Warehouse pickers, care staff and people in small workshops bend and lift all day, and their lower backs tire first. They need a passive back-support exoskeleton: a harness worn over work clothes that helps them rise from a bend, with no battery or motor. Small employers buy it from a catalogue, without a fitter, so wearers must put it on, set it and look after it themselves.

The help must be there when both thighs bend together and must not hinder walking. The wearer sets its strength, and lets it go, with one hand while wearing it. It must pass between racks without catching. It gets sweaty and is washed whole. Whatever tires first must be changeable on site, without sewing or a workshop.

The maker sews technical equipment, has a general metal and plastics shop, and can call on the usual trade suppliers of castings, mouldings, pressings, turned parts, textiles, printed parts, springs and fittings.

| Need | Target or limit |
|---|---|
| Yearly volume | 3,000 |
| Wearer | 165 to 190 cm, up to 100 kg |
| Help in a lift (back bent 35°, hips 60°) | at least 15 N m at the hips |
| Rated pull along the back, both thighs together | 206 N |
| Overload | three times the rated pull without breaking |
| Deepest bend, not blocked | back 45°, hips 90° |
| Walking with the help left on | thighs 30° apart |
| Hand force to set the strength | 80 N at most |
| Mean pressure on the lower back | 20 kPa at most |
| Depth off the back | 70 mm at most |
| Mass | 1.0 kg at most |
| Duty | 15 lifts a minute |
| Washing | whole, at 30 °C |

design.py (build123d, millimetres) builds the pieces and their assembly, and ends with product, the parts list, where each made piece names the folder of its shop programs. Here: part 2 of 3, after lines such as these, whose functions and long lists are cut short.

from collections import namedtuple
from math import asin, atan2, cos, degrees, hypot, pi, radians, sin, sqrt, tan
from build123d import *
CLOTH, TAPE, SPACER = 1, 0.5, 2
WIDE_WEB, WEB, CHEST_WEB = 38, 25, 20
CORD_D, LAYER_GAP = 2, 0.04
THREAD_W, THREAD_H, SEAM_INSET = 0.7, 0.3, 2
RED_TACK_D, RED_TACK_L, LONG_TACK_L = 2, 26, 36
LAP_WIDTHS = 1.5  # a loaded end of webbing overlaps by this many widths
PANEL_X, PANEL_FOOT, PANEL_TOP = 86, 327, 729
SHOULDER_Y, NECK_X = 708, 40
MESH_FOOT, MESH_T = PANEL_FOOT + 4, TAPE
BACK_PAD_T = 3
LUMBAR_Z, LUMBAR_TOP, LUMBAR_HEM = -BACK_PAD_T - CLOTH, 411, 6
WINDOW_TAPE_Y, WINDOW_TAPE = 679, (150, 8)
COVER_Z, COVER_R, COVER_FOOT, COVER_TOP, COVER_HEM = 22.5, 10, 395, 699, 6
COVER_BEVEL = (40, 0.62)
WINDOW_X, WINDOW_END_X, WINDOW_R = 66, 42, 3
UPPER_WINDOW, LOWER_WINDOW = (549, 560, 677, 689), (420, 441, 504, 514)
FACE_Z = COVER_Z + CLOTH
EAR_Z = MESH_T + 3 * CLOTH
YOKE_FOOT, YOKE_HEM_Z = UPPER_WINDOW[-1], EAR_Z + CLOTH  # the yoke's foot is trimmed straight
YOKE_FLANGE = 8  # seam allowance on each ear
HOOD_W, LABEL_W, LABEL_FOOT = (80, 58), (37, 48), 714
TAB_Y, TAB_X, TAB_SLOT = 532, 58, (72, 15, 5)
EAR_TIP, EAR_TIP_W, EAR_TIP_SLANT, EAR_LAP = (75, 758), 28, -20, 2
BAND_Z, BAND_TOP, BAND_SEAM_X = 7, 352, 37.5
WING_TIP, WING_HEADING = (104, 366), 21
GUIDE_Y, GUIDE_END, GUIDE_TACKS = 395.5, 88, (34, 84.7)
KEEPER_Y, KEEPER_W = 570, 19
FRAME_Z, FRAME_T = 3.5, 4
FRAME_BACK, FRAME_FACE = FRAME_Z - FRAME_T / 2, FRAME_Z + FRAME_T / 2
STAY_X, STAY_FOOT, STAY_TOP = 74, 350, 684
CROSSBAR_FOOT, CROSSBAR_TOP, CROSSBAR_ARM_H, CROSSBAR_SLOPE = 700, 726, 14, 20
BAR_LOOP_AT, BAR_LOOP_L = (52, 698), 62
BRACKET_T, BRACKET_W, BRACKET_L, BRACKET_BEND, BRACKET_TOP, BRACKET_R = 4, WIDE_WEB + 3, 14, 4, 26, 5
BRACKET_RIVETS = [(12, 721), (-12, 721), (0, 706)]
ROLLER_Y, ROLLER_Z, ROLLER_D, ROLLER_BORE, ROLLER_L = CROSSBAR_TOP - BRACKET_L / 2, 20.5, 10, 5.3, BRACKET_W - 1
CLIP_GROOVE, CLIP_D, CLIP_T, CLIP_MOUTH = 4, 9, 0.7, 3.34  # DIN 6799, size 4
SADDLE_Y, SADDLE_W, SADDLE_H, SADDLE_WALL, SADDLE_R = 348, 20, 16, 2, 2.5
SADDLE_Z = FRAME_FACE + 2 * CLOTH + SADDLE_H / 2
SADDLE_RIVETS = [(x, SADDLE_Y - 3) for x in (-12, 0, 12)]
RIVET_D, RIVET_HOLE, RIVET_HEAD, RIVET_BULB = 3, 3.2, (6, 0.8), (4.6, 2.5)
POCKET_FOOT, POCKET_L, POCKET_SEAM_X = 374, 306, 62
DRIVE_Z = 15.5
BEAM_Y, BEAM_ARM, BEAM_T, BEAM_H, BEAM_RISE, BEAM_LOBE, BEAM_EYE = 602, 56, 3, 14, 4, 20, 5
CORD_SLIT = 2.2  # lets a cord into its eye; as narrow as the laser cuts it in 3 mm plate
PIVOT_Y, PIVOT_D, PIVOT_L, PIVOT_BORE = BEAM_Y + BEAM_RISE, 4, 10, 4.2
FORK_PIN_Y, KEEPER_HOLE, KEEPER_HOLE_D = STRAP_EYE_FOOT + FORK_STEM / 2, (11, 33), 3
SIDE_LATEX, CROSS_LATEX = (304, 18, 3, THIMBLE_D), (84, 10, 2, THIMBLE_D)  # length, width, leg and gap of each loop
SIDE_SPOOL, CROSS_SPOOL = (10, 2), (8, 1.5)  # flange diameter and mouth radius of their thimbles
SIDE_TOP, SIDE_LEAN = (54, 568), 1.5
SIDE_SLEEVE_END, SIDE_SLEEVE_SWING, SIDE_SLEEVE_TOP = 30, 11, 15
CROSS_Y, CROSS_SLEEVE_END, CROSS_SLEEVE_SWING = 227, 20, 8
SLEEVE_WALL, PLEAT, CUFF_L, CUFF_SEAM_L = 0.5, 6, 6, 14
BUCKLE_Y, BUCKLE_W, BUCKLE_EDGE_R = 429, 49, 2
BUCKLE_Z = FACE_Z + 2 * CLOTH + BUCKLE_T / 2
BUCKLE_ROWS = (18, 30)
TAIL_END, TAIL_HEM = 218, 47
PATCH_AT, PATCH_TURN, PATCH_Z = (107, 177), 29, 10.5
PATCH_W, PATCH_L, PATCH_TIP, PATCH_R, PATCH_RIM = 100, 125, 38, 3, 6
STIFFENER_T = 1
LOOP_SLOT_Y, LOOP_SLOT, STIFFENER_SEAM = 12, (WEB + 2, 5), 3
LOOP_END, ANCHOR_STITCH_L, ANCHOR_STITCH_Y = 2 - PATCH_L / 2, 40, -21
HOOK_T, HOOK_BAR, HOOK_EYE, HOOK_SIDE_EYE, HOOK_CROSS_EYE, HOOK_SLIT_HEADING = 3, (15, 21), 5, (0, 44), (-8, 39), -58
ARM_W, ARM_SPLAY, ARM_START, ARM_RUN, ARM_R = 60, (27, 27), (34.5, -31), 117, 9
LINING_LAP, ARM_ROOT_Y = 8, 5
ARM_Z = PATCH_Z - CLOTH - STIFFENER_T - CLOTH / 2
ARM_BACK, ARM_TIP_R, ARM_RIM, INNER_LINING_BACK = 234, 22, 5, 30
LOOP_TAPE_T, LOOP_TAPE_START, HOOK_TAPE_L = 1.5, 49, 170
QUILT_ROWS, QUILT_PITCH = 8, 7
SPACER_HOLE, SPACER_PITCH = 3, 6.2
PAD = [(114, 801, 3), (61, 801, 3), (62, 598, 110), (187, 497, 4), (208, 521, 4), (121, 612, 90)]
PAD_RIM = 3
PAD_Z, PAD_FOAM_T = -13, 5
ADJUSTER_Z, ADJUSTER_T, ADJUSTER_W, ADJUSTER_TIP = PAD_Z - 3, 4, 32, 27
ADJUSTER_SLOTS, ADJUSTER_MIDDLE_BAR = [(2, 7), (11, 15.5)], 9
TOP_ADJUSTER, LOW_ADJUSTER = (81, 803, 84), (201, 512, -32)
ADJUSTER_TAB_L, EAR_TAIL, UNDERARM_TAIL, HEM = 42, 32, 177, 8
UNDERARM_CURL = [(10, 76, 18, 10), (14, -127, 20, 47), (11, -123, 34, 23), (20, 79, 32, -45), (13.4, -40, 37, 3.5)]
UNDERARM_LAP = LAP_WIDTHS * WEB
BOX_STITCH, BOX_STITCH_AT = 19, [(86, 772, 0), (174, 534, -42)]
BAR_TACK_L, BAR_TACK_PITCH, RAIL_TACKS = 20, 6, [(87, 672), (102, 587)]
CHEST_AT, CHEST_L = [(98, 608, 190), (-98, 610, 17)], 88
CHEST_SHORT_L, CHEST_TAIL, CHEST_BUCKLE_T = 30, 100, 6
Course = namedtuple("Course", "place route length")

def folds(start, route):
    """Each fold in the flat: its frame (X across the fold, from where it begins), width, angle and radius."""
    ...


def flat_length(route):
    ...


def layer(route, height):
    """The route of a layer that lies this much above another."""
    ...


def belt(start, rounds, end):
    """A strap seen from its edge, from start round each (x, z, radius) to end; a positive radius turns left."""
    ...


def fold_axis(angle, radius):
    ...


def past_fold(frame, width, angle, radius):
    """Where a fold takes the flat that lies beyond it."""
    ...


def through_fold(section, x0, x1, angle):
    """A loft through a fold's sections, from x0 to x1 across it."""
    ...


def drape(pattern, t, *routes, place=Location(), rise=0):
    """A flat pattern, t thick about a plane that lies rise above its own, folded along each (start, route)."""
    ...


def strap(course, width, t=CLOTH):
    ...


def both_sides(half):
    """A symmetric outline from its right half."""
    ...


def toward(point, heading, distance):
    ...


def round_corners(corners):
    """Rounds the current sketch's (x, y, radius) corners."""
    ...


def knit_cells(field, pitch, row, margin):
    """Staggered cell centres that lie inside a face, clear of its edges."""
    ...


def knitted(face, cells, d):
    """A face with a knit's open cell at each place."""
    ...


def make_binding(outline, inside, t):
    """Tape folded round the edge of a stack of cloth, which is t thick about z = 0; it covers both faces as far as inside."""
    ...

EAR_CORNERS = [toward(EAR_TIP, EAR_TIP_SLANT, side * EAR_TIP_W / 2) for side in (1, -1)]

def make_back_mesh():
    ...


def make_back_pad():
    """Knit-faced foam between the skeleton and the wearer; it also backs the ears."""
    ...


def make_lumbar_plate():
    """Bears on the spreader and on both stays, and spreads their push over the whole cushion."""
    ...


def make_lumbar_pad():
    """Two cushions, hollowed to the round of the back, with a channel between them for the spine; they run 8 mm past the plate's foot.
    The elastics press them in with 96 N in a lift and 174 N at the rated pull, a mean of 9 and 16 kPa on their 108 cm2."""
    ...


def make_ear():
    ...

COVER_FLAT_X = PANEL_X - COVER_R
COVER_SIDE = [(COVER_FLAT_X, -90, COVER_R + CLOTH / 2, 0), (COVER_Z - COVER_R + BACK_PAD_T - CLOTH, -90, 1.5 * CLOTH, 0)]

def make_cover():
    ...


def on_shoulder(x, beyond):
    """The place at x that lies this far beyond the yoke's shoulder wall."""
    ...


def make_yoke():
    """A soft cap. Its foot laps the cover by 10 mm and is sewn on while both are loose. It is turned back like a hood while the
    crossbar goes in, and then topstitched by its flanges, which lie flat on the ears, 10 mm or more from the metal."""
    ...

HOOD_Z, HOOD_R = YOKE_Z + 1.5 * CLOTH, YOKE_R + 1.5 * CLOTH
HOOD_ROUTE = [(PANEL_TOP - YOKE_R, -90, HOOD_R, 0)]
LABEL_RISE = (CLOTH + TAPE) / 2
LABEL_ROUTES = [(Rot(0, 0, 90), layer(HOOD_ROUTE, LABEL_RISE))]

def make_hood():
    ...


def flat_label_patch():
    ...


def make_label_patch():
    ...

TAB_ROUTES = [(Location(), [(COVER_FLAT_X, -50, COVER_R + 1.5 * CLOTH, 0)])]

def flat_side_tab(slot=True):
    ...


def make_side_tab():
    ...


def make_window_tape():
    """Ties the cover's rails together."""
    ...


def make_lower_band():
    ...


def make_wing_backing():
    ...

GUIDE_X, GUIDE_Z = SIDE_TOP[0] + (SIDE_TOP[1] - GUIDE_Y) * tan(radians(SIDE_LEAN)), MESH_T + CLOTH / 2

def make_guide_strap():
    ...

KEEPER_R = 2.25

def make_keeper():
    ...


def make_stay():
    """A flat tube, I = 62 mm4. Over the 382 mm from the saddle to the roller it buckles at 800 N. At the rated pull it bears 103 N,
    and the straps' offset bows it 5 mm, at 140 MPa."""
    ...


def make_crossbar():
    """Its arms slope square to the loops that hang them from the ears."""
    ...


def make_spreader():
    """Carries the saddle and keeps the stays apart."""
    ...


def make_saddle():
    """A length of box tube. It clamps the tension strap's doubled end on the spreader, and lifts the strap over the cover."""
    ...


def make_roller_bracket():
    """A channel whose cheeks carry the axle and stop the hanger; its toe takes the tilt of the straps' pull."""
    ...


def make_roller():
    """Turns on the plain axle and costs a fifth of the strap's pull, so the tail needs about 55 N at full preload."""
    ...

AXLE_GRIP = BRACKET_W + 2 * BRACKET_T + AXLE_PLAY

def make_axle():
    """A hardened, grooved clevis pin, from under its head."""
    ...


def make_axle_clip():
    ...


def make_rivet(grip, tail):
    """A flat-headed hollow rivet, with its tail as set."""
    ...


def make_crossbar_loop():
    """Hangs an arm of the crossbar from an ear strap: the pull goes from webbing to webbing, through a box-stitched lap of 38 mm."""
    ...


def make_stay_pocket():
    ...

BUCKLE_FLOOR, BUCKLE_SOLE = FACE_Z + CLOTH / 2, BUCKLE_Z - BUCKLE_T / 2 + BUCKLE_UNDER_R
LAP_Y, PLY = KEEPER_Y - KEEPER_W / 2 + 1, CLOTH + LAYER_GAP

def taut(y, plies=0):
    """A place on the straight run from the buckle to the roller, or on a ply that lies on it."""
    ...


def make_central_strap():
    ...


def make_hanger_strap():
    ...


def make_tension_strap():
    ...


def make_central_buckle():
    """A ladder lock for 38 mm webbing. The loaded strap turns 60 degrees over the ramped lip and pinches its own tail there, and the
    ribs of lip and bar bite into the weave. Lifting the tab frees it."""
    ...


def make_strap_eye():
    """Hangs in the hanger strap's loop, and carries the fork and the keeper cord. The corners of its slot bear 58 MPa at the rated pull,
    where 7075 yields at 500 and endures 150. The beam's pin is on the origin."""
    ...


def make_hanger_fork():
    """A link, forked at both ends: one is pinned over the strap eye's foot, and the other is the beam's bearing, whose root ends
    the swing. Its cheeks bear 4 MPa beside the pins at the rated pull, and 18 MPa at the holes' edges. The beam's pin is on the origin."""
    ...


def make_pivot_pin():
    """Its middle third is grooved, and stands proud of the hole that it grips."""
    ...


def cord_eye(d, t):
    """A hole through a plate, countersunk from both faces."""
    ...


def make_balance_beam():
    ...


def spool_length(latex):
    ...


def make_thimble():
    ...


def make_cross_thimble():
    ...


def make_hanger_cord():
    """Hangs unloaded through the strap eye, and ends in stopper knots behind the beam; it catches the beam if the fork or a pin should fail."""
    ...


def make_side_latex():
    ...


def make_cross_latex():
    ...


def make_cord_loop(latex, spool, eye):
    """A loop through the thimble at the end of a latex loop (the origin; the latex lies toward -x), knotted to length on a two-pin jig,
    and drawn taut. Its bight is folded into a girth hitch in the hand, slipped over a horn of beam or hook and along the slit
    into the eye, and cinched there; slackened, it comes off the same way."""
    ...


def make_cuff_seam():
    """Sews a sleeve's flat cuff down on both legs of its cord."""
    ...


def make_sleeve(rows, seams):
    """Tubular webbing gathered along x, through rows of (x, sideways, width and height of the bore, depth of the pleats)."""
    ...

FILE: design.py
def bores(latex):
    """A sleeve's bore round the bare latex, and round a thimble with its cord."""
    _, width, thickness, gap = latex
    return (width + 5, gap + 2 * thickness + 0.7), (spool_length(latex) + 2 * CORD_D + 1, gap + 2 * thickness + 1.2)


SIDE_L, CROSS_L = SIDE_LATEX[0], CROSS_LATEX[0]
GUIDE_AT = SIDE_TOP[1] - GUIDE_Y
SHEATH_END = GUIDE_AT + WEB / 2 + 9
SHEATH_L = SIDE_SLEEVE_TOP + SHEATH_END
(SIDE_BORE, SIDE_END_BORE), (CROSS_BORE, CROSS_END_BORE) = bores(SIDE_LATEX), bores(CROSS_LATEX)
OVER_SHEATH, SIDE_CUFF, CROSS_CUFF = (28.5, 12.4), (22, CORD_D), (17, CORD_D)
SIDE_SLEEVE = [(SHEATH_END - 8, 0, *OVER_SHEATH, 0.6), (SHEATH_END + 1, 0, *OVER_SHEATH, 0.7), (SHEATH_END + 8, 0, *SIDE_BORE, 1.5), (SIDE_L - 14, 0, *SIDE_BORE, 1.5),
               (SIDE_L - 4, 0, *SIDE_END_BORE, 0.6), (SIDE_L + 6, 0, *SIDE_END_BORE, 0.6), (SIDE_L + SIDE_SLEEVE_END - CUFF_L, 0.75 * SIDE_SLEEVE_SWING, *SIDE_CUFF, 0),
               (SIDE_L + SIDE_SLEEVE_END, SIDE_SLEEVE_SWING, *SIDE_CUFF, 0)]
CROSS_HALF = [(CROSS_L / 2 - 12, 0, *CROSS_BORE, 1.7), (CROSS_L / 2 - 3, 0, *CROSS_END_BORE, 0.8), (CROSS_L / 2 + 4, 0, *CROSS_END_BORE, 0.6),
              (CROSS_L / 2 + CROSS_SLEEVE_END - CUFF_L, -0.6 * CROSS_SLEEVE_SWING, *CROSS_CUFF, 0), (CROSS_L / 2 + CROSS_SLEEVE_END, -CROSS_SLEEVE_SWING, *CROSS_CUFF, 0)]
CROSS_SLEEVE = [*((-x, *rest) for x, *rest in reversed(CROSS_HALF)), *CROSS_HALF]
SIDE_CUFF_AT = Pos(SIDE_L + SIDE_SLEEVE_END - CUFF_L / 2, SIDE_SLEEVE_SWING)
CROSS_CUFFS_AT = [Pos(side * (CROSS_L / 2 + CROSS_SLEEVE_END - CUFF_L / 2), -0.85 * CROSS_SLEEVE_SWING) for side in (1, -1)]


def make_side_sleeve():
    return make_sleeve(SIDE_SLEEVE, [SIDE_CUFF_AT])


def make_cross_sleeve():
    return make_sleeve(CROSS_SLEEVE, CROSS_CUFFS_AT)


SHEATH_Z, SHEATH_R = 2.15, 3.25
SHEATH_X = spool_length(SIDE_LATEX) / 2 + CORD_D + TAPE / 2 - SHEATH_R
SHEATH = belt((-4, -SHEATH_Z - SHEATH_R), [(x * SHEATH_X, z * SHEATH_Z - TAPE * (x == z == -1), SHEATH_R) for x, z in ((1, -1), (1, 1), (-1, 1), (-1, -1))], (4, -SHEATH_Z - SHEATH_R - TAPE))


def make_sheath():
    """The smooth upper part of a side sleeve, which slides inside the panel."""
    with BuildPart() as sheath:
        add(strap(SHEATH, SHEATH_L, TAPE))
    return sheath.part


# ---- Thigh wraps --------------------------------------------------------------------------------

HOOK_EYES = [(*spot, HOOK_EYE) for spot in (HOOK_SIDE_EYE, HOOK_CROSS_EYE)]


def hook_outline():
    low, high = HOOK_BAR
    corners = [(-13, low, 2), (21, low, 3), (26, 21, 3), (26, 30, 4), (7, 54, 4), (-4, 54, 4), (-17.5, 45, 4), (-17.5, 32, 1.5), (1, 32, 0), (5, 26, 0), (13.5, 26, 1),
               (13.5, high, 1), (-13.5, high, 1), (-13.5, 26, 1), (-7, 26, 1), (-7, 29.5, 1.5), (-17.5, 29.5, 2), (-17.5, 20, 3)]
    eye = (Vector(HOOK_SIDE_EYE) + Vector(HOOK_CROSS_EYE)) / 2
    with BuildSketch() as outline:
        Polygon(*(corner[:2] for corner in corners), align=None)
        round_corners([corner for corner in corners if corner[2]])
        SlotCenterPoint(eye, HOOK_SIDE_EYE, HOOK_EYE, mode=Mode.SUBTRACT)
        with Locations(Pos(eye) * Rot(0, 0, HOOK_SLIT_HEADING)):
            Rectangle(eye.Y - high, CORD_SLIT, align=(Align.MIN, Align.CENTER), mode=Mode.SUBTRACT)
        round_corners([(1, 32, 0.8), (7, 26, 2), *((*toward(toward(tuple(eye), HOOK_SLIT_HEADING, HOOK_EYE / 2), HOOK_SLIT_HEADING + way, CORD_SLIT / 2), 0.5) for way in (90, -90))])
    return outline.sketch


def make_hook():
    """A G-hook: its bar slips through the anchor loop, and the nose keeps it there. The cords of the side and cross elastics go in
    by the same mouth and up the slit, to the two ends of the oblong eye; both pull away from the slit."""
    with BuildPart() as hook:
        extrude(hook_outline(), HOOK_T / 2, both=True)
        for x, y, d in HOOK_EYES:
            add(Pos(x, y) * cord_eye(d, HOOK_T), mode=Mode.SUBTRACT)
    return hook.part


def hexagon(inset=0):
    with BuildSketch() as outline:
        Polygon(*both_sides([(PATCH_TIP / 2, -PATCH_L / 2), (PATCH_W / 2, 0), (PATCH_TIP / 2, PATCH_L / 2)]), align=None)
        if inset:
            offset(amount=-inset, kind=Kind.INTERSECTION)
        fillet(outline.vertices(), PATCH_R if inset < PATCH_RIM else 1)
    return outline.sketch


def make_patch_layer(thickness, inset):
    with BuildPart() as patch:
        with BuildSketch():
            add(hexagon(inset))
            with Locations((0, LOOP_SLOT_Y)):
                RectangleRounded(*LOOP_SLOT, 1, mode=Mode.SUBTRACT)
        extrude(amount=-thickness)
    return patch.part


def make_patch_face():
    return make_patch_layer(CLOTH, 0)


def make_patch_stiffener():
    return make_patch_layer(STIFFENER_T, PATCH_RIM)


def make_patch_binding():
    return make_binding(hexagon(), hexagon(PATCH_RIM), CLOTH)


def make_patch_backing():
    with BuildPart() as backing:
        extrude(hexagon(), -SPACER)
    return backing.part


HOOK_BAR_TOP, LOOP_Z = HOOK_BAR[1], ARM_Z - CLOTH
ANCHOR_LOOP = belt(
    (LOOP_END, LOOP_Z),
    [(LOOP_SLOT_Y - 3, LOOP_Z + 2, 2), (HOOK_BAR[0], DRIVE_Z - 0.3, -2.6), (HOOK_BAR_TOP, DRIVE_Z, -2.3), (HOOK_BAR[0], DRIVE_Z - 4, 1.7), (LOOP_SLOT_Y - 3, LOOP_Z + 2, -2 - PLY)],
    (LOOP_END, LOOP_Z - PLY))


def make_anchor_loop():
    """Both legs run on for 70 mm to the patch's tip, behind the mitre where the two arms meet. The anchor stitch goes through
    backing, legs, arms and stiffener before the face is laid on; the red tack and both rim seams then take in the face as well.
    The pull goes from webbing to band, at 0.5 N a mm of stitching at the rated load."""
    with BuildPart() as loop:
        add(strap(ANCHOR_LOOP, WEB))
    return loop.part


# Both arms fold back round the thigh and overlap in front of it, the inner arm outermost.
CLOSURE_GAP = CLOTH + LOOP_TAPE_T + CLOTH
INNER_R = ARM_R + CLOSURE_GAP / 2
BACK_RUN = ARM_RUN * sin(radians(ARM_SPLAY[0])) + pi * ARM_R * sin(radians(ARM_SPLAY[0] / 2))
INNER_RUN = (BACK_RUN - pi * INNER_R * sin(radians(ARM_SPLAY[1] / 2))) / sin(radians(ARM_SPLAY[1]))
LINING_DROP, LOOP_TAPE_RISE = (CLOTH + SPACER) / 2, (CLOTH + LOOP_TAPE_T) / 2


def arm_route(inner, side, height=0):
    route = [(INNER_RUN, -180, INNER_R, -side * ARM_SPLAY[1] / 2) if inner else (ARM_RUN, -180, ARM_R, side * ARM_SPLAY[0] / 2)]
    return layer(route, height)


def flat_arm_layer(route, start, back, inset):
    """A layer of an arm, from start along it to a round end that lies back beyond the fold."""
    with BuildSketch() as flat:
        with Locations((start, 0)):
            Rectangle(flat_length(route) + back - inset - start, ARM_W - 2 * inset, align=(Align.MIN, Align.CENTER))
        if back > 100:
            fillet(flat.vertices().group_by(Axis.X)[-1], ARM_TIP_R - inset)
    return flat.sketch


def band_pattern(inner, side):
    """The arm's root runs under the patch to its middle line, where it is mitred to the other arm, and stops short of the loop's slot."""
    route, way = arm_route(inner, side), -side if inner else side
    start = Pos(way * ARM_START[0], ARM_START[1]) * Rot(0, 0, -ARM_SPLAY[inner] if way > 0 else 180 + ARM_SPLAY[inner])
    with BuildSketch() as flat:
        add(flat_arm_layer(route, -ARM_W, ARM_BACK, 0))
        with Locations(start.inverse()):
            Rectangle(2 * PATCH_W, 2 * PATCH_L, align=(Align.MAX if way > 0 else Align.MIN, Align.CENTER), mode=Mode.SUBTRACT)
            with Locations((0, ARM_ROOT_Y)):
                Rectangle(PATCH_W, PATCH_L, align=(Align.CENTER, Align.MIN), mode=Mode.SUBTRACT)
    return flat.sketch, CLOTH, (Location(), route)


def loop_tape_pattern(side):
    route = arm_route(False, side, LOOP_TAPE_RISE)
    return flat_arm_layer(route, LOOP_TAPE_START, ARM_BACK, ARM_RIM + 1), LOOP_TAPE_T, (Location(), route)


def make_arm_layer(pattern, rise=0):
    with BuildPart() as arm:
        add(drape(*pattern, rise=rise))
    return arm.part


def make_lining(inner, side):
    """Spacer knit over the arm's whole width; on the inner arm it ends where the closure begins."""
    route = arm_route(inner, side)
    flat = flat_arm_layer(route, -LINING_LAP, INNER_LINING_BACK if inner else ARM_BACK, 0).face()
    cells = knit_cells(flat, SPACER_PITCH * sqrt(2), SPACER_PITCH / sqrt(2), ARM_RIM + SPACER_HOLE / 2)
    knit = knitted(flat, [(x, y) for x, y in cells if x > flat_length(route) + 9], SPACER_HOLE)
    return make_arm_layer((knit, SPACER, (Location(), route)), -LINING_DROP)


def make_arm_binding(inner, side):
    """Tape folded over band and lining, from the patch along both edges and round the tip."""
    route = arm_route(inner, side)
    (frame, width, angle, radius), = folds(Location(), route)
    outline, inside = flat_arm_layer(route, -LINING_LAP, ARM_BACK, 0), flat_arm_layer(route, -LINING_LAP, ARM_BACK, ARM_RIM)
    lined = Pos(0, 0, -SPACER / 2) * make_binding(outline, inside, CLOTH + SPACER)
    with BuildPart() as flat:
        add(lined)
        if inner:
            step = flat_length(route) + INNER_LINING_BACK
            split(bisect_by=Plane.YZ.offset(step + TAPE), keep=Keep.BOTTOM)
            add(split(make_binding(outline, inside, CLOTH), Plane.YZ.offset(step), mode=Mode.PRIVATE))
        split(bisect_by=Plane.YZ.offset(TAPE))
    tape, mouth = frame.inverse() * flat.part, Plane.YZ
    before, after = split(tape, mouth, Keep.BOTTOM), split(tape, mouth.offset(width))
    drift, axis = -tan(radians(route[0][3])), fold_axis(angle, radius)
    turns = [through_fold(lambda x: (Pos(0, drift * x) * face.outer_wire()).rotate(axis, angle * x / width), 0, width, angle)
             for face in before.faces().filter_by(mouth).filter_by_position(Axis.X, -0.01, 0.01)]
    first, *others = [frame * solid for solid in (*before.solids(), *turns)] + [past_fold(frame, width, angle, radius) * frame * solid for solid in after.solids()]
    with BuildPart() as binding:
        add(first.fuse(*others, glue=True, tol=1e-4))
    return binding.part


def make_right_outer_arm():
    return make_arm_layer(band_pattern(False, 1))


def make_left_outer_arm():
    return make_arm_layer(band_pattern(False, -1))


def make_right_inner_arm():
    return make_arm_layer(band_pattern(True, 1))


def make_left_inner_arm():
    return make_arm_layer(band_pattern(True, -1))


def make_right_outer_lining():
    return make_lining(False, 1)


def make_left_outer_lining():
    return make_lining(False, -1)


def make_right_inner_lining():
    return make_lining(True, 1)


def make_left_inner_lining():
    return make_lining(True, -1)


def make_right_loop_tape():
    return make_arm_layer(loop_tape_pattern(1))


def make_left_loop_tape():
    return make_arm_layer(loop_tape_pattern(-1))


def make_hook_tape():
    with BuildPart() as tape:
        with BuildSketch():
            RectangleRounded(HOOK_TAPE_L, ARM_W - 2 * (ARM_RIM + 1), 12)
        extrude(amount=CLOTH)
    return tape.part


# ---- Shoulder harness ---------------------------------------------------------------------------

def pad_outline():
    with BuildSketch() as outline:
        Polygon(*(corner[:2] for corner in PAD), align=None)
        round_corners(PAD)
    return outline.face()


def make_pad_face():
    with BuildPart() as face:
        extrude(pad_outline(), TAPE / 2, both=True)
    return face.part


def make_pad_foam():
    with BuildPart() as foam:
        extrude(pad_outline(), PAD_FOAM_T / 2, both=True)
    return foam.part


def make_pad_lining():
    """Spacer knit, closed where it is stitched through."""
    stitched = [(x, y, BOX_STITCH * 0.8) for x, y, _ in BOX_STITCH_AT] + [(x + step, y, 6) for x, y in RAIL_TACKS for step in (-7, 0, 7)]
    cells = knit_cells(pad_outline(), SPACER_PITCH * sqrt(2), SPACER_PITCH / sqrt(2), SPACER_HOLE * 1.6)
    cells = [(x, y) for x, y in cells if all(hypot(x - u, y - v) > r for u, v, r in stitched)]
    with BuildPart() as lining:
        extrude(knitted(pad_outline(), cells, SPACER_HOLE), SPACER / 2, both=True)
    return lining.part


PAD_T = TAPE + PAD_FOAM_T + SPACER
PAD_FACE_Z = PAD_Z + TAPE
PAD_LINING_Z = PAD_FACE_Z + PAD_T


def make_pad_binding():
    with BuildSketch() as inside:
        Polygon(*(corner[:2] for corner in PAD), align=None)
        offset(amount=-PAD_RIM, kind=Kind.INTERSECTION)
        round_corners([(x, y, radius + way * PAD_RIM) for (x, y, radius), way in ((PAD[2], -1), (PAD[5], 1))])
    return make_binding(pad_outline(), inside.sketch, PAD_T)


def make_adjuster():
    """A ladder lock for 25 mm webbing, along x from its anchor bar."""
    with BuildPart() as adjuster:
        with BuildSketch() as outline:
            with Locations((-ADJUSTER_T / 2, 0)):
                Rectangle(ADJUSTER_TIP + ADJUSTER_T / 2, ADJUSTER_W, align=(Align.MIN, Align.CENTER))
            fillet(outline.vertices().group_by(Axis.X)[-1], 10)
            fillet(outline.vertices().group_by(Axis.X)[0], 2.5)
            for low, high in ADJUSTER_SLOTS:
                with Locations(((low + high) / 2, 0)):
                    RectangleRounded(high - low, WEB + 2, 0.8, mode=Mode.SUBTRACT)
        extrude(amount=ADJUSTER_T / 2, both=True)
        fillet(adjuster.edges().group_by(Axis.Z)[0] + adjuster.edges().group_by(Axis.Z)[-1], 1.1)
        with BuildSketch(), Locations((ADJUSTER_TIP - 3.6, 0)):
            SlotOverall(6, 3.6, rotation=90)
        extrude(amount=ADJUSTER_T, both=True, mode=Mode.SUBTRACT)
    return adjuster.part


# Straps at an adjuster are measured from its anchor bar and its middle plane.
ADJUSTER_WRAP = 2.9
ADJUSTER_TAB = belt((-ADJUSTER_TAB_L, 3), [(-20, 0, -3), (-15, 5.5, 3), (0.55, -0.4, -ADJUSTER_WRAP)], (-ADJUSTER_TAB_L, 3 - PLY))


def make_adjuster_tab():
    with BuildPart() as tab:
        add(strap(ADJUSTER_TAB, WEB))
    return tab.part


EAR_LEVEL = MESH_T + 1.5 * CLOTH - ADJUSTER_Z
THROUGH_ADJUSTER = [(ADJUSTER_MIDDLE_BAR + 5.7, 1, 1.5), (ADJUSTER_MIDDLE_BAR, 0.3, -3.2)]
EAR_STRAP = belt(
    (-EAR_TAIL + HEM, EAR_LEVEL + 4),
    [(-EAR_TAIL, EAR_LEVEL + 2.5, 1.5), (-6, EAR_LEVEL - 3, -4), (17.5, 5, -2.5), *THROUGH_ADJUSTER, (17.5, 5, 1.5), (-6, EAR_LEVEL - 3, 3)],
    (-87, EAR_LEVEL))


def make_ear_strap():
    with BuildPart() as ear_strap:
        add(strap(EAR_STRAP, WEB))
    return ear_strap.part


def underarm_course(side):
    """From the hemmed tail through the adjuster, then in a half twist down to its lap under the wing."""
    tail = belt((UNDERARM_TAIL - HEM, 5.5), [(UNDERARM_TAIL - 2, 4, -1.5), *THROUGH_ADJUSTER], (ADJUSTER_MIDDLE_BAR + 1, 3.5))
    route = tail.route + [(run, angle, radius, side * skew) for run, angle, radius, skew in UNDERARM_CURL]
    return Course(tail.place, route, flat_length(route) + 4 + UNDERARM_LAP)


def make_right_underarm_strap():
    with BuildPart() as underarm:
        add(strap(underarm_course(1), WEB))
    return underarm.part


def make_left_underarm_strap():
    with BuildPart() as underarm:
        add(strap(underarm_course(-1), WEB))
    return underarm.part


# The chest strap loops round a rail on each pad, and slides on it.
RAIL_L = hypot(*(a - b for a, b in zip(*RAIL_TACKS)))
RAIL_HEADING = degrees(atan2(RAIL_TACKS[0][1] - RAIL_TACKS[1][1], RAIL_TACKS[0][0] - RAIL_TACKS[1][0]))
RAIL_HALF = [(RAIL_L / 2 - 8, 1.5, 3), (RAIL_L / 2 - 3, -3, -3)]
CHEST_RAIL = belt((-RAIL_L / 2 - 6, 0), [*((-x, z, r) for x, z, r in reversed(RAIL_HALF)), *RAIL_HALF], (RAIL_L / 2 + 6, 0))


def make_chest_rail():
    with BuildPart() as rail:
        add(strap(CHEST_RAIL, CHEST_WEB))
    return rail.part


# The socket hangs in a short ring of webbing. The other half runs through the plug's ladder lock to a free tail, and sets the rails
# from 145 to 250 mm apart.
CHEST_LAP, ROUND_RAIL, SOCKET_Z, PLUG_Z, PLUG_LIP = LAP_WIDTHS * CHEST_WEB, (-16, -2, -1.5), -2.5, -7.5, (-6.5, 4)
CHEST_LOOP = belt((CHEST_LAP - 8, -3.5 + LAYER_GAP), [ROUND_RAIL, (CHEST_SHORT_L, SOCKET_Z, -2)], (-8, -4.5))
CHEST_LIP = (CHEST_L + PLUG_LIP[0], PLUG_Z + PLUG_LIP[1])
CHEST_TAIL_END = CHEST_LIP[0] - CHEST_TAIL
CHEST_STRAP = belt(
    (22 + CHEST_LAP, -0.5 - PLY),
    [(22, -3.5 - PLY, 3), (16, -0.5, -3), ROUND_RAIL, (*CHEST_LIP, -3), (CHEST_L, PLUG_Z, -2), (*CHEST_LIP, 2 - LAYER_GAP), (CHEST_LIP[0] - 2, CHEST_LIP[1], 2 - LAYER_GAP),
     (CHEST_TAIL_END, -11, 1.5)],
    (CHEST_TAIL_END + HEM, -12.5))


def make_chest_loop():
    with BuildPart() as loop:
        add(strap(CHEST_LOOP, CHEST_WEB))
    return loop.part


def make_chest_strap():
    with BuildPart() as chest:
        add(strap(CHEST_STRAP, CHEST_WEB))
    return chest.part


def chest_buckle_end():
    """The bar that takes the webbing, on the origin."""
    with BuildPart() as end:
        with BuildSketch():
            with Locations((4.5, 0)):
                RectangleRounded(12, CHEST_WEB + 7, 2)
            with Locations((4, 0)):
                Rectangle(5, CHEST_WEB + 2, mode=Mode.SUBTRACT)
        extrude(amount=1.5, both=True)
        fillet([e for e in end.edges().filter_by(Axis.Y) if e.center().X < 2], 1.4)
    return end.part


def make_chest_plug():
    """Its second bar makes a ladder lock."""
    with BuildPart() as plug:
        with BuildSketch(Plane.XZ):
            SlotCenterPoint((PLUG_LIP[0] / 2, PLUG_LIP[1] / 2), PLUG_LIP, 2.6)
        extrude(amount=CHEST_WEB / 2 + 3, both=True)
        Box(4 * abs(PLUG_LIP[0]), CHEST_WEB + 2, 4 * PLUG_LIP[1], mode=Mode.SUBTRACT)
        add(chest_buckle_end())
        with BuildSketch(Plane.XZ), Locations((PLUG_LIP[0] - 1, PLUG_LIP[1])):
            SlotCenterToCenter(2, 2.9)
        extrude(amount=CHEST_WEB / 2 + 3.5, both=True)
        with BuildSketch():
            with Locations((21, 0)):
                Rectangle(24, 4)
            Polygon((10, 8), (33, 7.5), (34, 9), (26, 13), (25, 10.5), (10, 10.5), align=None)
            mirror(about=Plane.XZ)
        extrude(amount=1.5, both=True)
    return plug.part


def make_chest_socket():
    with BuildPart() as socket:
        add(chest_buckle_end())
        with Locations((21, 0, -1)):
            Box(26, CHEST_WEB + 7, CHEST_BUCKLE_T)
        with Locations((23, 0, -1)):
            Box(26, CHEST_WEB + 2, 3.4, mode=Mode.SUBTRACT)
        with Locations([(15, side * 16, 0) for side in (1, -1)]):
            Cylinder(6, 12, mode=Mode.SUBTRACT)
    return socket.part


# ---- Thread -------------------------------------------------------------------------------------

THREAD_RISE = (CLOTH + THREAD_H) / 2


def make_tack(length, d):
    with BuildPart() as tack:
        with BuildSketch():
            SlotOverall(length, d)
        extrude(amount=d / 2)
        fillet(tack.edges().group_by(Axis.Z)[-1], 0.4 * d)
    return tack.part


def make_seam(outline, distance=0):
    """A closed line of stitches that runs this far outside an outline."""
    rim = outline.face().outer_wire()
    with BuildPart() as seam:
        extrude(Face(rim.offset_2d(distance + THREAD_W / 2), [rim.offset_2d(distance - THREAD_W / 2)]), THREAD_H, dir=(0, 0, 1))
    return seam.part


def make_stitch_line(points, radius=1):
    """An open line of stitches."""
    with BuildPart() as seam:
        with BuildSketch():
            with BuildLine():
                FilletPolyline(*points, radius=radius)
            trace(line_width=THREAD_W)
        extrude(amount=THREAD_H / 2, both=True)
    return seam.part


def make_row(width):
    """A row of stitches across webbing of this width."""
    with BuildPart() as row:
        Box(THREAD_W, width - 2, THREAD_H, align=(Align.CENTER, Align.CENTER, Align.MIN))
    return row.part


def make_top_stitch(pattern, t, routes):
    """Stitches inside the edge of a folded patch that is t thick."""
    with BuildSketch() as flat:
        offset(pattern, THREAD_W / 2 - SEAM_INSET - 1, kind=Kind.INTERSECTION)
        offset(pattern, -THREAD_W / 2 - SEAM_INSET - 1, kind=Kind.INTERSECTION, mode=Mode.SUBTRACT)
    with BuildPart() as seam:
        add(drape(flat.sketch, THREAD_H, *routes, rise=(t + THREAD_H) / 2))
    return seam.part


def make_foot_seam():
    """Along the right half of the cover's bevelled foot."""
    (bevel_x, slope), y = COVER_BEVEL, COVER_FOOT + SEAM_INSET
    return make_stitch_line([(WIDE_WEB / 2 + 1, y), (bevel_x - 0.5, y), (COVER_FLAT_X - 0.5, y + (COVER_FLAT_X - bevel_x) * slope)])


def make_side_seam(start, height):
    """From start out over the cover's rounded side, on a layer that lies this much above the cover."""
    route = layer(COVER_SIDE[:1], height)
    with BuildSketch() as flat, Locations((start, 0)):
        Rectangle(flat_length(route) + 7 - start, THREAD_W, align=(Align.MIN, Align.CENTER))
    with BuildPart() as seam:
        add(drape(flat.sketch, THREAD_H, (Location(), route), rise=THREAD_RISE))
    return seam.part


def make_rail_seam():
    """Across the cover's rail, from the upper window's corner."""
    return make_side_seam(WINDOW_X + SEAM_INSET + 1, 0)


def make_yoke_lap_seam():
    """Through the yoke's foot and the cover, from beside the hood."""
    return make_side_seam(HOOD_W[0] / 2 + 8, CLOTH)


def make_yoke_seam():
    """Through the middle of the yoke's flange, the ear and the back pad."""
    return make_stitch_line([on_shoulder(PANEL_X - 2, 1), on_shoulder(PANEL_X - 2, YOKE_FLANGE / 2), on_shoulder(NECK_X + 4, YOKE_FLANGE / 2)])


def make_ear_seam():
    """Up the ear's inner edge, and across under its tack."""
    return make_stitch_line([on_shoulder(NECK_X + 6, YOKE_FLANGE + 1), toward(EAR_CORNERS[1], EAR_TIP_SLANT - 72, 6), toward(EAR_CORNERS[1], EAR_TIP_SLANT - 55, 7)], 0.5)


def make_anchor_stitch():
    """A box and cross, along the anchor loop."""
    with BuildPart() as stitch:
        with BuildSketch():
            Rectangle(BOX_STITCH + THREAD_W, ANCHOR_STITCH_L + THREAD_W)
            Rectangle(BOX_STITCH - THREAD_W, ANCHOR_STITCH_L - THREAD_W, mode=Mode.SUBTRACT)
            for side in (1, -1):
                Rectangle(THREAD_W, hypot(BOX_STITCH, ANCHOR_STITCH_L) - THREAD_W, rotation=side * degrees(atan2(BOX_STITCH, ANCHOR_STITCH_L)))
        extrude(amount=-THREAD_H)
    return stitch.part


def make_window_seam(heights, closed_top):
    """Runs round the right half of a window, from the central strap."""
    foot, low, high, top = heights
    inner, outer, end = WIDE_WEB / 2 + 1, WINDOW_X + SEAM_INSET, WINDOW_END_X + 0.5
    points = [(inner, foot - SEAM_INSET), (end, foot - SEAM_INSET), (outer, low - 1.3), (outer, high + 1.3)]
    points += [(end, top + SEAM_INSET), (inner, top + SEAM_INSET)] if closed_top else [(end + 8, top - 1.5)]
    return make_stitch_line(points, WINDOW_R + SEAM_INSET)


def make_hood_seam():
    taper = (HOOD_W[0] - HOOD_W[1]) / 2 / (flat_length(HOOD_ROUTE) - YOKE_FOOT)
    half = [(HOOD_W[0] / 2 - SEAM_INSET - taper * (y - YOKE_FOOT), y) for y in (HOOD_ROUTE[0][0], YOKE_FOOT + SEAM_INSET)]
    return make_stitch_line(both_sides(half))


def make_quilting(route, length):
    """Rows of stitches along an arm, turned under the patch."""
    with BuildSketch() as flat:
        with GridLocations(0, QUILT_PITCH, 1, QUILT_ROWS):
            Rectangle(length, THREAD_W, align=(Align.MIN, Align.CENTER))
        with Locations((1, 0)):
            Rectangle(2, (QUILT_ROWS - 1) * QUILT_PITCH + THREAD_W)
    with BuildPart() as quilting:
        if route:
            add(drape(flat.sketch, THREAD_H, (Location(), route), rise=THREAD_RISE))
        else:
            extrude(flat.sketch, THREAD_H / 2, both=True)
    return quilting.part


# ---- Places -------------------------------------------------------------------------------------

FLOOR_Y = 4.2
UPRIGHT = Location(Plane.XZ) * Pos(0, -FLOOR_Y)
SIDES = (1, -1)  # right, left
ALONG_SPINE = Rot(0, 0, 90)


def at(x, y, z=0, turn=0, side=1):
    """A place on the right, or the same place on the left with its x axis mirrored."""
    return UPRIGHT * Pos(side * x, y, z) * Rot(0, 0, turn if side > 0 else 180 - turn)


def turned_over(side, z):
    """A piece that is the same from both faces serves on the left turned over."""
    return UPRIGHT * Pos(0, 0, z) * Rot(0, 0 if side > 0 else 180, 0)


def on_patch(side, x=0, y=0, z=0, turn=0):
    return UPRIGHT * Pos(side * PATCH_AT[0], PATCH_AT[1]) * Rot(0, 0, side * PATCH_TURN) * Pos(side * x, y, z) * Rot(0, 0, side * turn)


def on_arm(side, inner, height=0):
    way = -1 if inner else 1
    return on_patch(side, way * ARM_START[0], ARM_START[1], ARM_Z + height) * Rot(0, 0, -ARM_SPLAY[inner] if way * side > 0 else 180 + ARM_SPLAY[inner])


def seen_from(frame, point):
    spot = (frame.inverse() * point).position
    return spot.X, spot.Y


HOOK_PLACE = Pos(PATCH_AT) * Rot(0, 0, PATCH_TURN)
SIDE_PLACE = Pos(SIDE_TOP) * Rot(0, 0, SIDE_LEAN - 90)
BEAM_CORD_PLACE, HOOK_CORD_PLACE, CROSS_CORD_PLACE = SIDE_PLACE * Rot(0, 0, 180), SIDE_PLACE * Pos(SIDE_L, 0), Pos(CROSS_L / 2, CROSS_Y)
BAR_LOOP_HEADING = 90 - CROSSBAR_SLOPE

if __name__ == "__main__":
    stay, stay_pocket, ear, side_tab, wing_backing = make_stay(), make_stay_pocket(), make_ear(), make_side_tab(), make_wing_backing()
    crossbar_rivet, spreader_rivet = make_rivet(FRAME_T + BRACKET_T, RIVET_HEAD), make_rivet(FRAME_T + 2 * CLOTH + SADDLE_WALL, RIVET_BULB)
    side_latex, side_sleeve, hook = make_side_latex(), make_side_sleeve(), make_hook()
    beam_cord = make_cord_loop(SIDE_LATEX, SIDE_SPOOL, seen_from(BEAM_CORD_PLACE, Pos(BEAM_ARM, BEAM_Y)))
    hook_cord = make_cord_loop(SIDE_LATEX, SIDE_SPOOL, seen_from(HOOK_CORD_PLACE, HOOK_PLACE * Pos(HOOK_SIDE_EYE)))
    cross_cord = make_cord_loop(CROSS_LATEX, CROSS_SPOOL, seen_from(CROSS_CORD_PLACE, HOOK_PLACE * Pos(HOOK_CROSS_EYE)))
    crossbar_loop, thimble, cross_thimble, sheath = make_crossbar_loop(), make_thimble(), make_cross_thimble(), make_sheath()
    anchor_loop, hook_tape = make_anchor_loop(), make_hook_tape()
    patch_face, patch_stiffener, patch_binding, patch_backing = make_patch_face(), make_patch_stiffener(), make_patch_binding(), make_patch_backing()
    pad_face, pad_foam, pad_lining, pad_binding = make_pad_face(), make_pad_foam(), make_pad_lining(), make_pad_binding()
    adjuster, adjuster_tab, ear_strap, chest_rail = make_adjuster(), make_adjuster_tab(), make_ear_strap(), make_chest_rail()
    red_tack, bar_tack, row, wide_row = make_tack(RED_TACK_L, RED_TACK_D), make_tack(BAR_TACK_L, 1.6), make_row(WEB), make_row(WIDE_WEB)
    box_stitch, patch_seam, outer_quilting = make_seam(Face.make_rect(BOX_STITCH, BOX_STITCH)), make_seam(hexagon(PATCH_RIM), SEAM_INSET), make_quilting(None, LOOP_TAPE_START - 3)
    inner_quilting = [make_quilting(route := arm_route(True, side), flat_length(route) + ARM_BACK - ARM_TIP_R) for side in SIDES]
    upper_seam, lower_seam, foot_seam, ear_seam = make_window_seam(UPPER_WINDOW, False), make_window_seam(LOWER_WINDOW, True), make_foot_seam(), make_ear_seam()
    tab_seam, rail_seam = make_top_stitch(flat_side_tab(slot=False), CLOTH, TAB_ROUTES), make_rail_seam()
    yoke_lap_seam, yoke_seam, anchor_stitch, stiffener_seam = make_yoke_lap_seam(), make_yoke_seam(), make_anchor_stitch(), make_seam(hexagon(PATCH_RIM + STIFFENER_SEAM))
    pivot_pin, cuff_seam = make_pivot_pin(), make_cuff_seam()
    adjusters = [at(x, y, ADJUSTER_Z, turn, side) for x, y, turn in (TOP_ADJUSTER, LOW_ADJUSTER) for side in SIDES]
    chests = [at(x, y, PAD_Z, turn) for x, y, turn in CHEST_AT]
    axle_place = at(BRACKET_W / 2 + BRACKET_T, ROLLER_Y, ROLLER_Z) * Rot(0, 90, 0)

    assembly = Compound(children=[
        UPRIGHT * make_back_mesh(),  # Back mesh-1
        UPRIGHT * make_back_pad(),  # Back pad-1
        at(0, 0, LUMBAR_Z) * make_lumbar_pad(),  # Lumbar pad-1
        at(0, 0, LUMBAR_Z) * make_lumbar_plate(),  # Lumbar plate-1
        *[at(side * STAY_X, STAY_FOOT, FRAME_Z) * Rot(-90, 0, 0) * stay for side in SIDES],  # Stay
        *[at(0, POCKET_FOOT + POCKET_L / 2, side=side) * stay_pocket for side in SIDES],  # Stay pocket
        at(0, 0, FRAME_BACK) * make_crossbar(),  # Crossbar-1
        *[at(*BAR_LOOP_AT, 0, BAR_LOOP_HEADING, side) * crossbar_loop for side in SIDES],  # Crossbar loop
        at(0, ROLLER_Y, FRAME_FACE) * make_roller_bracket(),  # Roller bracket-1
        *[at(x, y, FRAME_BACK) * crossbar_rivet for x, y in BRACKET_RIVETS],  # Crossbar rivet
        at(0, ROLLER_Y, ROLLER_Z) * Rot(0, 90, 0) * make_roller(),  # Roller-1
        axle_place * make_axle(),  # Axle-1
        axle_place * Pos(0, 0, -AXLE_GRIP - CLIP_T) * make_axle_clip(),  # Axle clip-1
        at(0, 0, FRAME_BACK) * make_spreader(),  # Spreader-1
        at(0, SADDLE_Y, SADDLE_Z) * make_saddle(),  # Saddle-1
        *[at(x, y, FRAME_BACK) * spreader_rivet for x, y in SADDLE_RIVETS],  # Spreader rivet
        at(0, 0, BAND_Z + CLOTH / 2) * make_lower_band(),  # Lower band-1
        *[turned_over(side, BAND_Z - 1.5 * CLOTH) * wing_backing for side in SIDES],  # Wing backing
        at(0, GUIDE_Y) * make_guide_strap(),  # Guide strap-1
        at(0, WINDOW_TAPE_Y, COVER_Z) * make_window_tape(),  # Window tape-1
        at(0, KEEPER_Y, COVER_Z - TAPE / 2) * make_keeper(),  # Keeper-1
        at(0, 0, COVER_Z + CLOTH / 2) * make_cover(),  # Cover-1
        UPRIGHT * make_yoke(),  # Yoke-1
        at(0, 0, HOOD_Z) * make_hood(),  # Hood-1
        at(0, 0, HOOD_Z + LABEL_RISE) * make_label_patch(),  # Label patch-1
        *[at(0, TAB_Y, FACE_Z + CLOTH / 2, side=side) * side_tab for side in SIDES],  # Side tab
        *[turned_over(side, EAR_Z + CLOTH / 2) * ear for side in SIDES],  # Ear
        UPRIGHT * ALONG_SPINE * make_central_strap(),  # Central strap-1
        UPRIGHT * ALONG_SPINE * make_tension_strap(),  # Tension strap-1
        at(0, BUCKLE_Y, BUCKLE_Z) * make_central_buckle(),  # Central buckle-1
        UPRIGHT * ALONG_SPINE * make_hanger_strap(),  # Hanger strap-1
        at(0, PIVOT_Y, DRIVE_Z) * make_hanger_fork(),  # Hanger fork-1
        at(0, PIVOT_Y, DRIVE_Z) * make_strap_eye(),  # Strap eye-1
        at(0, PIVOT_Y + FORK_PIN_Y, DRIVE_Z) * pivot_pin,  # Fork pin-1
        at(0, PIVOT_Y, DRIVE_Z) * pivot_pin,  # Pivot pin-1
        at(0, PIVOT_Y, DRIVE_Z) * make_hanger_cord(),  # Hanger cord-1
        at(0, BEAM_Y, DRIVE_Z) * make_balance_beam(),  # Balance beam-1
        *[turned_over(side, DRIVE_Z) * BEAM_CORD_PLACE * beam_cord for side in SIDES],  # Beam cord
        *[turned_over(side, DRIVE_Z) * SIDE_PLACE * Pos(SIDE_L / 2, 0) * Rot(90, 0, 0) * side_latex for side in SIDES],  # Side latex
        *[turned_over(side, DRIVE_Z) * end * Rot(90, 0, 0) * thimble for end in (SIDE_PLACE, HOOK_CORD_PLACE) for side in SIDES],  # Thimble
        *[at(*SIDE_TOP, DRIVE_Z, SIDE_LEAN - 90, side) * Pos((SHEATH_END - SIDE_SLEEVE_TOP) / 2, 0) * ALONG_SPINE * sheath for side in SIDES],  # Sheath
        *[turned_over(side, DRIVE_Z) * SIDE_PLACE * side_sleeve for side in SIDES],  # Side sleeve
        *[turned_over(side, DRIVE_Z) * HOOK_CORD_PLACE * hook_cord for side in SIDES],  # Hook cord
        at(0, CROSS_Y, DRIVE_Z) * Rot(90, 0, 0) * make_cross_latex(),  # Cross latex-1
        *[turned_over(side, DRIVE_Z) * CROSS_CORD_PLACE * Rot(90, 0, 0) * cross_thimble for side in SIDES],  # Cross thimble
        at(0, CROSS_Y, DRIVE_Z) * make_cross_sleeve(),  # Cross sleeve-1
        *[turned_over(side, DRIVE_Z) * CROSS_CORD_PLACE * cross_cord for side in SIDES],  # Cross cord
        *[turned_over(side, DRIVE_Z) * HOOK_PLACE * hook for side in SIDES],  # Hook
        *[on_patch(side) * ALONG_SPINE * anchor_loop for side in SIDES],  # Anchor loop
        *[on_patch(side, z=PATCH_Z) * patch_face for side in SIDES],  # Patch face
        *[on_patch(side, z=PATCH_Z - CLOTH / 2) * patch_binding for side in SIDES],  # Patch binding
        *[on_patch(side, z=PATCH_Z - CLOTH) * patch_stiffener for side in SIDES],  # Patch stiffener
        *[on_patch(side, z=ARM_Z - CLOTH / 2 - SPACER) * patch_backing for side in SIDES],  # Patch backing
        on_arm(1, False) * make_right_outer_arm(),  # Right outer arm-1
        on_arm(-1, False) * make_left_outer_arm(),  # Left outer arm-1
        on_arm(1, True) * make_right_inner_arm(),  # Right inner arm-1
        on_arm(-1, True) * make_left_inner_arm(),  # Left inner arm-1
        on_arm(1, False) * make_right_outer_lining(),  # Right outer lining-1
        on_arm(-1, False) * make_left_outer_lining(),  # Left outer lining-1
        on_arm(1, True) * make_right_inner_lining(),  # Right inner lining-1
        on_arm(-1, True) * make_left_inner_lining(),  # Left inner lining-1
        on_arm(1, False) * make_arm_binding(False, 1),  # Right outer binding-1
        on_arm(-1, False) * make_arm_binding(False, -1),  # Left outer binding-1
        on_arm(1, True) * make_arm_binding(True, 1),  # Right inner binding-1
        on_arm(-1, True) * make_arm_binding(True, -1),  # Left inner binding-1
        on_arm(1, False, LOOP_TAPE_RISE) * make_right_loop_tape(),  # Right loop tape-1
        on_arm(-1, False, LOOP_TAPE_RISE) * make_left_loop_tape(),  # Left loop tape-1
        *[on_patch(side, 0, ARM_START[1] - BACK_RUN, ARM_Z - 2 * ARM_R - CLOSURE_GAP + CLOTH / 2) * hook_tape for side in SIDES],  # Hook tape
        *[turned_over(side, PAD_FACE_Z + TAPE / 2) * pad_face for side in SIDES],  # Pad face
        *[turned_over(side, PAD_FACE_Z + TAPE + PAD_FOAM_T / 2) * pad_foam for side in SIDES],  # Pad foam
        *[turned_over(side, PAD_LINING_Z - SPACER / 2) * pad_lining for side in SIDES],  # Pad lining
        *[turned_over(side, PAD_FACE_Z + PAD_T / 2) * pad_binding for side in SIDES],  # Pad binding
        *[place * adjuster for place in adjusters],  # Adjuster
        *[place * adjuster_tab for place in adjusters],  # Adjuster tab
        *[place * ear_strap for place in adjusters[:2]],  # Ear strap
        adjusters[2] * make_right_underarm_strap(),  # Right underarm strap-1
        adjusters[3] * make_left_underarm_strap(),  # Left underarm strap-1
        *[at(*toward(RAIL_TACKS[1], RAIL_HEADING, RAIL_L / 2), PAD_Z, RAIL_HEADING, side) * chest_rail for side in SIDES],  # Chest rail
        chests[0] * make_chest_loop(),  # Chest loop-1
        chests[1] * make_chest_strap(),  # Chest strap-1
        chests[0] * Pos(CHEST_SHORT_L, 0, SOCKET_Z) * make_chest_socket(),  # Chest socket-1
        chests[1] * Pos(CHEST_L, 0, PLUG_Z) * make_chest_plug(),  # Chest plug-1
        at(0, LABEL_FOOT, HOOD_Z + CLOTH / 2 + TAPE) * make_tack(LONG_TACK_L, RED_TACK_D),  # Long red tack-1
        *[at(*toward(EAR_TIP, EAR_TIP_SLANT - 90, 1.2), YOKE_HEM_Z, EAR_TIP_SLANT, side) * red_tack for side in SIDES],  # Red tack
        *[at(TAB_X + 0.2, TAB_Y, FACE_Z + CLOTH, 90, side) * red_tack for side in SIDES],  # Red tack
        *[at(*toward(WING_TIP, WING_HEADING, -1.2), BAND_Z + CLOTH, WING_HEADING + 90, side) * red_tack for side in SIDES],  # Red tack
        *[on_patch(side, 0, PATCH_RIM + 1.2 - PATCH_L / 2, PATCH_Z) * red_tack for side in SIDES],  # Red tack
        *[at(x, y + step * BAR_TACK_PITCH / 2, PAD_LINING_Z, RAIL_HEADING - 90, side) * bar_tack for side in SIDES for x, y in RAIL_TACKS for step in (1, -1)],  # Bar tack
        *[at(x, GUIDE_Y, GUIDE_Z + CLOTH / 2, 90, side) * bar_tack for x in GUIDE_TACKS for side in SIDES],  # Bar tack
        *[at(x, y, PAD_LINING_Z, turn, side) * box_stitch for side in SIDES for x, y, turn in BOX_STITCH_AT],  # Box stitch
        *[at(*toward(EAR_TIP, EAR_TIP_SLANT - 80, 20), -BACK_PAD_T - THREAD_H, EAR_TIP_SLANT + 10, side) * box_stitch for side in SIDES],  # Box stitch
        *[turned_over(side, FACE_Z + THREAD_H / 2) * upper_seam for side in SIDES],  # Upper window seam
        *[turned_over(side, FACE_Z + THREAD_H / 2) * lower_seam for side in SIDES],  # Lower window seam
        *[turned_over(side, FACE_Z + THREAD_H / 2) * foot_seam for side in SIDES],  # Foot seam
        *[at(0, UPPER_WINDOW[2], COVER_Z + CLOTH / 2, side=side) * rail_seam for side in SIDES],  # Rail seam
        *[at(0, TAB_Y, FACE_Z + CLOTH / 2, side=side) * tab_seam for side in SIDES],  # Tab seam
        *[turned_over(side, YOKE_HEM_Z + THREAD_H / 2) * ear_seam for side in SIDES],  # Ear seam
        *[turned_over(side, YOKE_HEM_Z + THREAD_RISE + CLOTH / 2) * yoke_seam for side in SIDES],  # Yoke seam
        *[at(0, YOKE_FOOT + 2 * SEAM_INSET, FACE_Z + CLOTH / 2, side=side) * yoke_lap_seam for side in SIDES],  # Yoke lap seam
        at(0, 0, HOOD_Z + THREAD_RISE) * make_hood_seam(),  # Hood seam-1
        at(0, 0, HOOD_Z + LABEL_RISE) * make_top_stitch(flat_label_patch(), TAPE, LABEL_ROUTES),  # Label seam-1
        *[at(side * BAND_SEAM_X, BAND_TOP - SEAM_INSET, BAND_Z + CLOTH, 90) * row for side in SIDES],  # Band seam
        *[at(*toward(EAR_TIP, EAR_TIP_SLANT - 90, 3.2), YOKE_HEM_Z, EAR_TIP_SLANT + 90, side) * row for side in SIDES],  # Stitch row
        *[at(*toward(WING_TIP, WING_HEADING, -3.2), BAND_Z + CLOTH, WING_HEADING, side) * row for side in SIDES],  # Stitch row
        *[place * EAR_STRAP.place * Pos(SEAM_INSET, 0, -CLOTH / 2 - THREAD_H) * row for place in adjusters[:2]],  # Stitch row
        *[place * underarm_course(1).place * Pos(SEAM_INSET, 0, CLOTH / 2) * row for place in adjusters[2:]],  # Stitch row
        *[at(0, *taut(BUCKLE_Y + y, 1), 90) * Pos(0, 0, CLOTH / 2) * wide_row for y in BUCKLE_ROWS],  # Wide stitch row
        at(0, TAIL_END + TAIL_HEM - SEAM_INSET, BUCKLE_FLOOR + 1.5 * CLOTH, 90) * wide_row,  # Wide stitch row-3
        *[at(0, KEEPER_Y + way * (KEEPER_W / 2 - 1), COVER_Z + 2 * KEEPER_R, 90) * wide_row for way in (1, -1)],  # Wide stitch row
        *[on_patch(side, z=PATCH_Z + TAPE) * patch_seam for side in SIDES],  # Patch seam
        *[on_patch(side, z=PATCH_Z) * stiffener_seam for side in SIDES],  # Stiffener seam
        *[on_patch(side, 0, ANCHOR_STITCH_Y, ARM_Z - CLOTH / 2 - 2 * SPACER) * anchor_stitch for side in SIDES],  # Anchor stitch
        *[turned_over(side, DRIVE_Z) * cuff * cuff_seam for cuff in (SIDE_PLACE * SIDE_CUFF_AT, Pos(0, CROSS_Y) * CROSS_CUFFS_AT[0]) for side in SIDES],  # Cuff seam
        *[on_arm(side, False, THREAD_RISE) * Pos(2.5, 0) * outer_quilting for side in SIDES],  # Outer quilting
        on_arm(1, True) * inner_quilting[0],  # Right inner quilting-1
        on_arm(-1, True) * inner_quilting[1],  # Left inner quilting-1
    ])

    WEBBING, NYLON, COATED, KNIT, BLACK_METAL = "#24272a fabric", "#222228 fabric", "#2b2f32 fabric", "#131314 fabric", "#34383b anodised aluminium"
    BLACK_PLASTIC = "#18181a plastic"

    def made(material, finish, *names):
        return {name: {"folder": name.lower().replace(" ", "_"), "material": material, "finish": finish} for name in names}

    def bought(name, material, finish, *names, **words):
        return {each: {"bought": name, "material": material, "finish": finish, **words} for each in names}

    def pair(*names):
        return [f"{name}-{n}" for name in names for n in (1, 2)]

    def hand(n):
        return "Right" if n == 1 else "Left"

    def handed(*names):
        return [f"{hand(n)} {name}" for name in names for n in (1, 2)]

    def copies(name, count):
        return [f"{name}-{n}" for n in range(1, count + 1)]

    def wrap(n):
        return [*(f"{name}-{n}" for name in ("Hook", "Anchor loop", "Patch face", "Patch binding", "Patch stiffener", "Patch backing", "Hook tape", "Patch seam", "Stiffener seam",
                                              "Anchor stitch", "Outer quilting")),
                *(f"{hand(n)} {which} {name}-1" for which in ("outer", "inner") for name in ("arm", "lining", "binding")),
                f"{hand(n)} loop tape-1", f"{hand(n)} inner quilting-1", f"Red tack-{n + 6}"]

    def spot(x, y, z):
        return list(at(x, y, z).position)

    def sewn(base, *others):
        return [[other, base, "sew"] for other in others]

    def side_joins(n):
        arms, linings, bindings = ([f"{hand(n)} {which} {name}-1" for which in ("outer", "inner")] for name in ("arm", "lining", "binding"))
        underarm = f"{hand(n)} underarm strap-1"
        return [
            *([f"Stay-{n}", bar, "glue"] for bar in ("Crossbar-1", "Spreader-1")),
            *sewn(f"Crossbar loop-{n}", f"Ear strap-{n}", f"Ear-{n}", "Back mesh-1"), *sewn("Back pad-1", f"Box stitch-{n + 4}"),
            *sewn("Yoke-1", f"Ear-{n}", f"Yoke seam-{n}", f"Yoke lap seam-{n}"),
            *sewn(f"Ear-{n}", f"Red tack-{n}", f"Stitch row-{n}", f"Ear seam-{n}"), *sewn(f"Side tab-{n}", f"Red tack-{n + 2}", f"Tab seam-{n}"),
            *sewn("Lower band-1", underarm, f"Red tack-{n + 4}", f"Stitch row-{n + 2}", f"Band seam-{n}"),
            *sewn(f"Ear strap-{n}", f"Stitch row-{n + 4}"), *sewn(underarm, f"Wing backing-{n}", f"Stitch row-{n + 6}"),
            *sewn(f"Pad face-{n}", f"Pad foam-{n}", f"Pad binding-{n}", f"Adjuster tab-{n}", f"Adjuster tab-{n + 2}", f"Chest rail-{n}"),
            *sewn(f"Pad lining-{n}", f"Pad foam-{n}", f"Pad binding-{n}", *(f"Bar tack-{4 * n - k}" for k in range(4)), *(f"Box stitch-{2 * n - k}" for k in range(2))),
            *([f"Adjuster-{k}", f"Adjuster tab-{k}", "sew"] for k in (n, n + 2)),
            [f"Beam cord-{n}", "Balance beam-1", "tie"], [f"Ear strap-{n}", f"Adjuster-{n}", "tie"], [underarm, f"Adjuster-{n + 2}", "tie"],
            [f"Beam cord-{n}", f"Thimble-{n}", "tie"], [f"Hook cord-{n}", f"Thimble-{n + 2}", "tie"], [f"Cross cord-{n}", f"Cross thimble-{n}", "tie"],
            [f"Hook cord-{n}", f"Hook-{n}", "tie"], [f"Cross cord-{n}", f"Hook-{n}", "tie"],
            *sewn(f"Sheath-{n}", f"Beam cord-{n}", f"Side sleeve-{n}"), *sewn(f"Hook cord-{n}", f"Side sleeve-{n}", f"Cuff seam-{n}"),
            *sewn(f"Cross cord-{n}", "Cross sleeve-1", f"Cuff seam-{n + 2}"),
            *sewn(f"Patch face-{n}", f"Patch binding-{n}", f"Patch stiffener-{n}", f"Stiffener seam-{n}", f"Red tack-{n + 6}"), *sewn(f"Patch binding-{n}", f"Patch seam-{n}"),
            *sewn(f"Patch stiffener-{n}", *arms), *sewn(f"Anchor loop-{n}", *arms), *sewn(f"Patch backing-{n}", f"Anchor loop-{n}", f"Anchor stitch-{n}", *linings),
            *sewn(arms[0], linings[0], bindings[0], f"{hand(n)} loop tape-1", f"Outer quilting-{n}"),
            *sewn(arms[1], linings[1], bindings[1], f"Hook tape-{n}", f"{hand(n)} inner quilting-1"),
        ]

    OUT, IN, UP, DOWN, RIGHT = [0, -1, 0], [0, 1, 0], [0, 0, 1], [0, 0, -1], [1, 0, 0]

    def lay(way, *names, travel=60):
        return {"put": list(names), "from": way, "travel": travel}

    def threaded(*names, how="threaded"):
        return {"put": list(names), "in_place": how}

    def group(name, first, *steps):
        return {"group": name, "steps": [{"put": [first]}, *steps]}

    def wrap_group(n):
        """Arms and anchor loop are box-stitched on the stiffener; the face then goes on over the loop's bight, and is bound."""
        return group(
            f"{hand(n).lower()} wrap", f"Patch stiffener-{n}",
            *(threaded(f"{hand(n)} {name}-1", how="wound") for name in ("outer arm", "outer lining", "loop tape", "outer binding", "inner arm", "inner lining", "inner binding")),
            threaded(f"Hook tape-{n}"), threaded(f"Outer quilting-{n}", f"{hand(n)} inner quilting-1"),
            threaded(f"Anchor loop-{n}"), threaded(f"Patch backing-{n}"), threaded(f"Anchor stitch-{n}"),
            threaded(f"Patch face-{n}"), threaded(f"Patch binding-{n}", how="wound"), lay(OUT, f"Patch seam-{n}", f"Red tack-{n + 6}"), threaded(f"Stiffener seam-{n}"))

    def pad_group(n):
        return group(
            f"{hand(n).lower()} pad", f"Pad face-{n}", lay(OUT, f"Pad foam-{n}"), lay(OUT, f"Pad lining-{n}"), threaded(f"Pad binding-{n}", how="wound"),
            lay(IN, f"Adjuster tab-{n}", f"Adjuster tab-{n + 2}", f"Chest rail-{n}"),
            *({"put": [f"Adjuster-{k}"], "along": f"Adjuster tab-{k}"} for k in (n, n + 2)),
            lay(OUT, *(f"Bar tack-{4 * n - k}" for k in range(4)), *(f"Box stitch-{2 * n - k}" for k in range(2))))

    def elastic_group(name, latex, thimbles, cords, sleeves, seams):
        """The latex is opened over its thimbles, a cord goes through each and is knotted, then the sleeves go over all, while both ends are free."""
        return {"group": name, "steps": [{"put": thimbles}, threaded(latex, how="opened"), threaded(*cords, how="tied"), *map(threaded, sleeves), threaded(*seams)]}
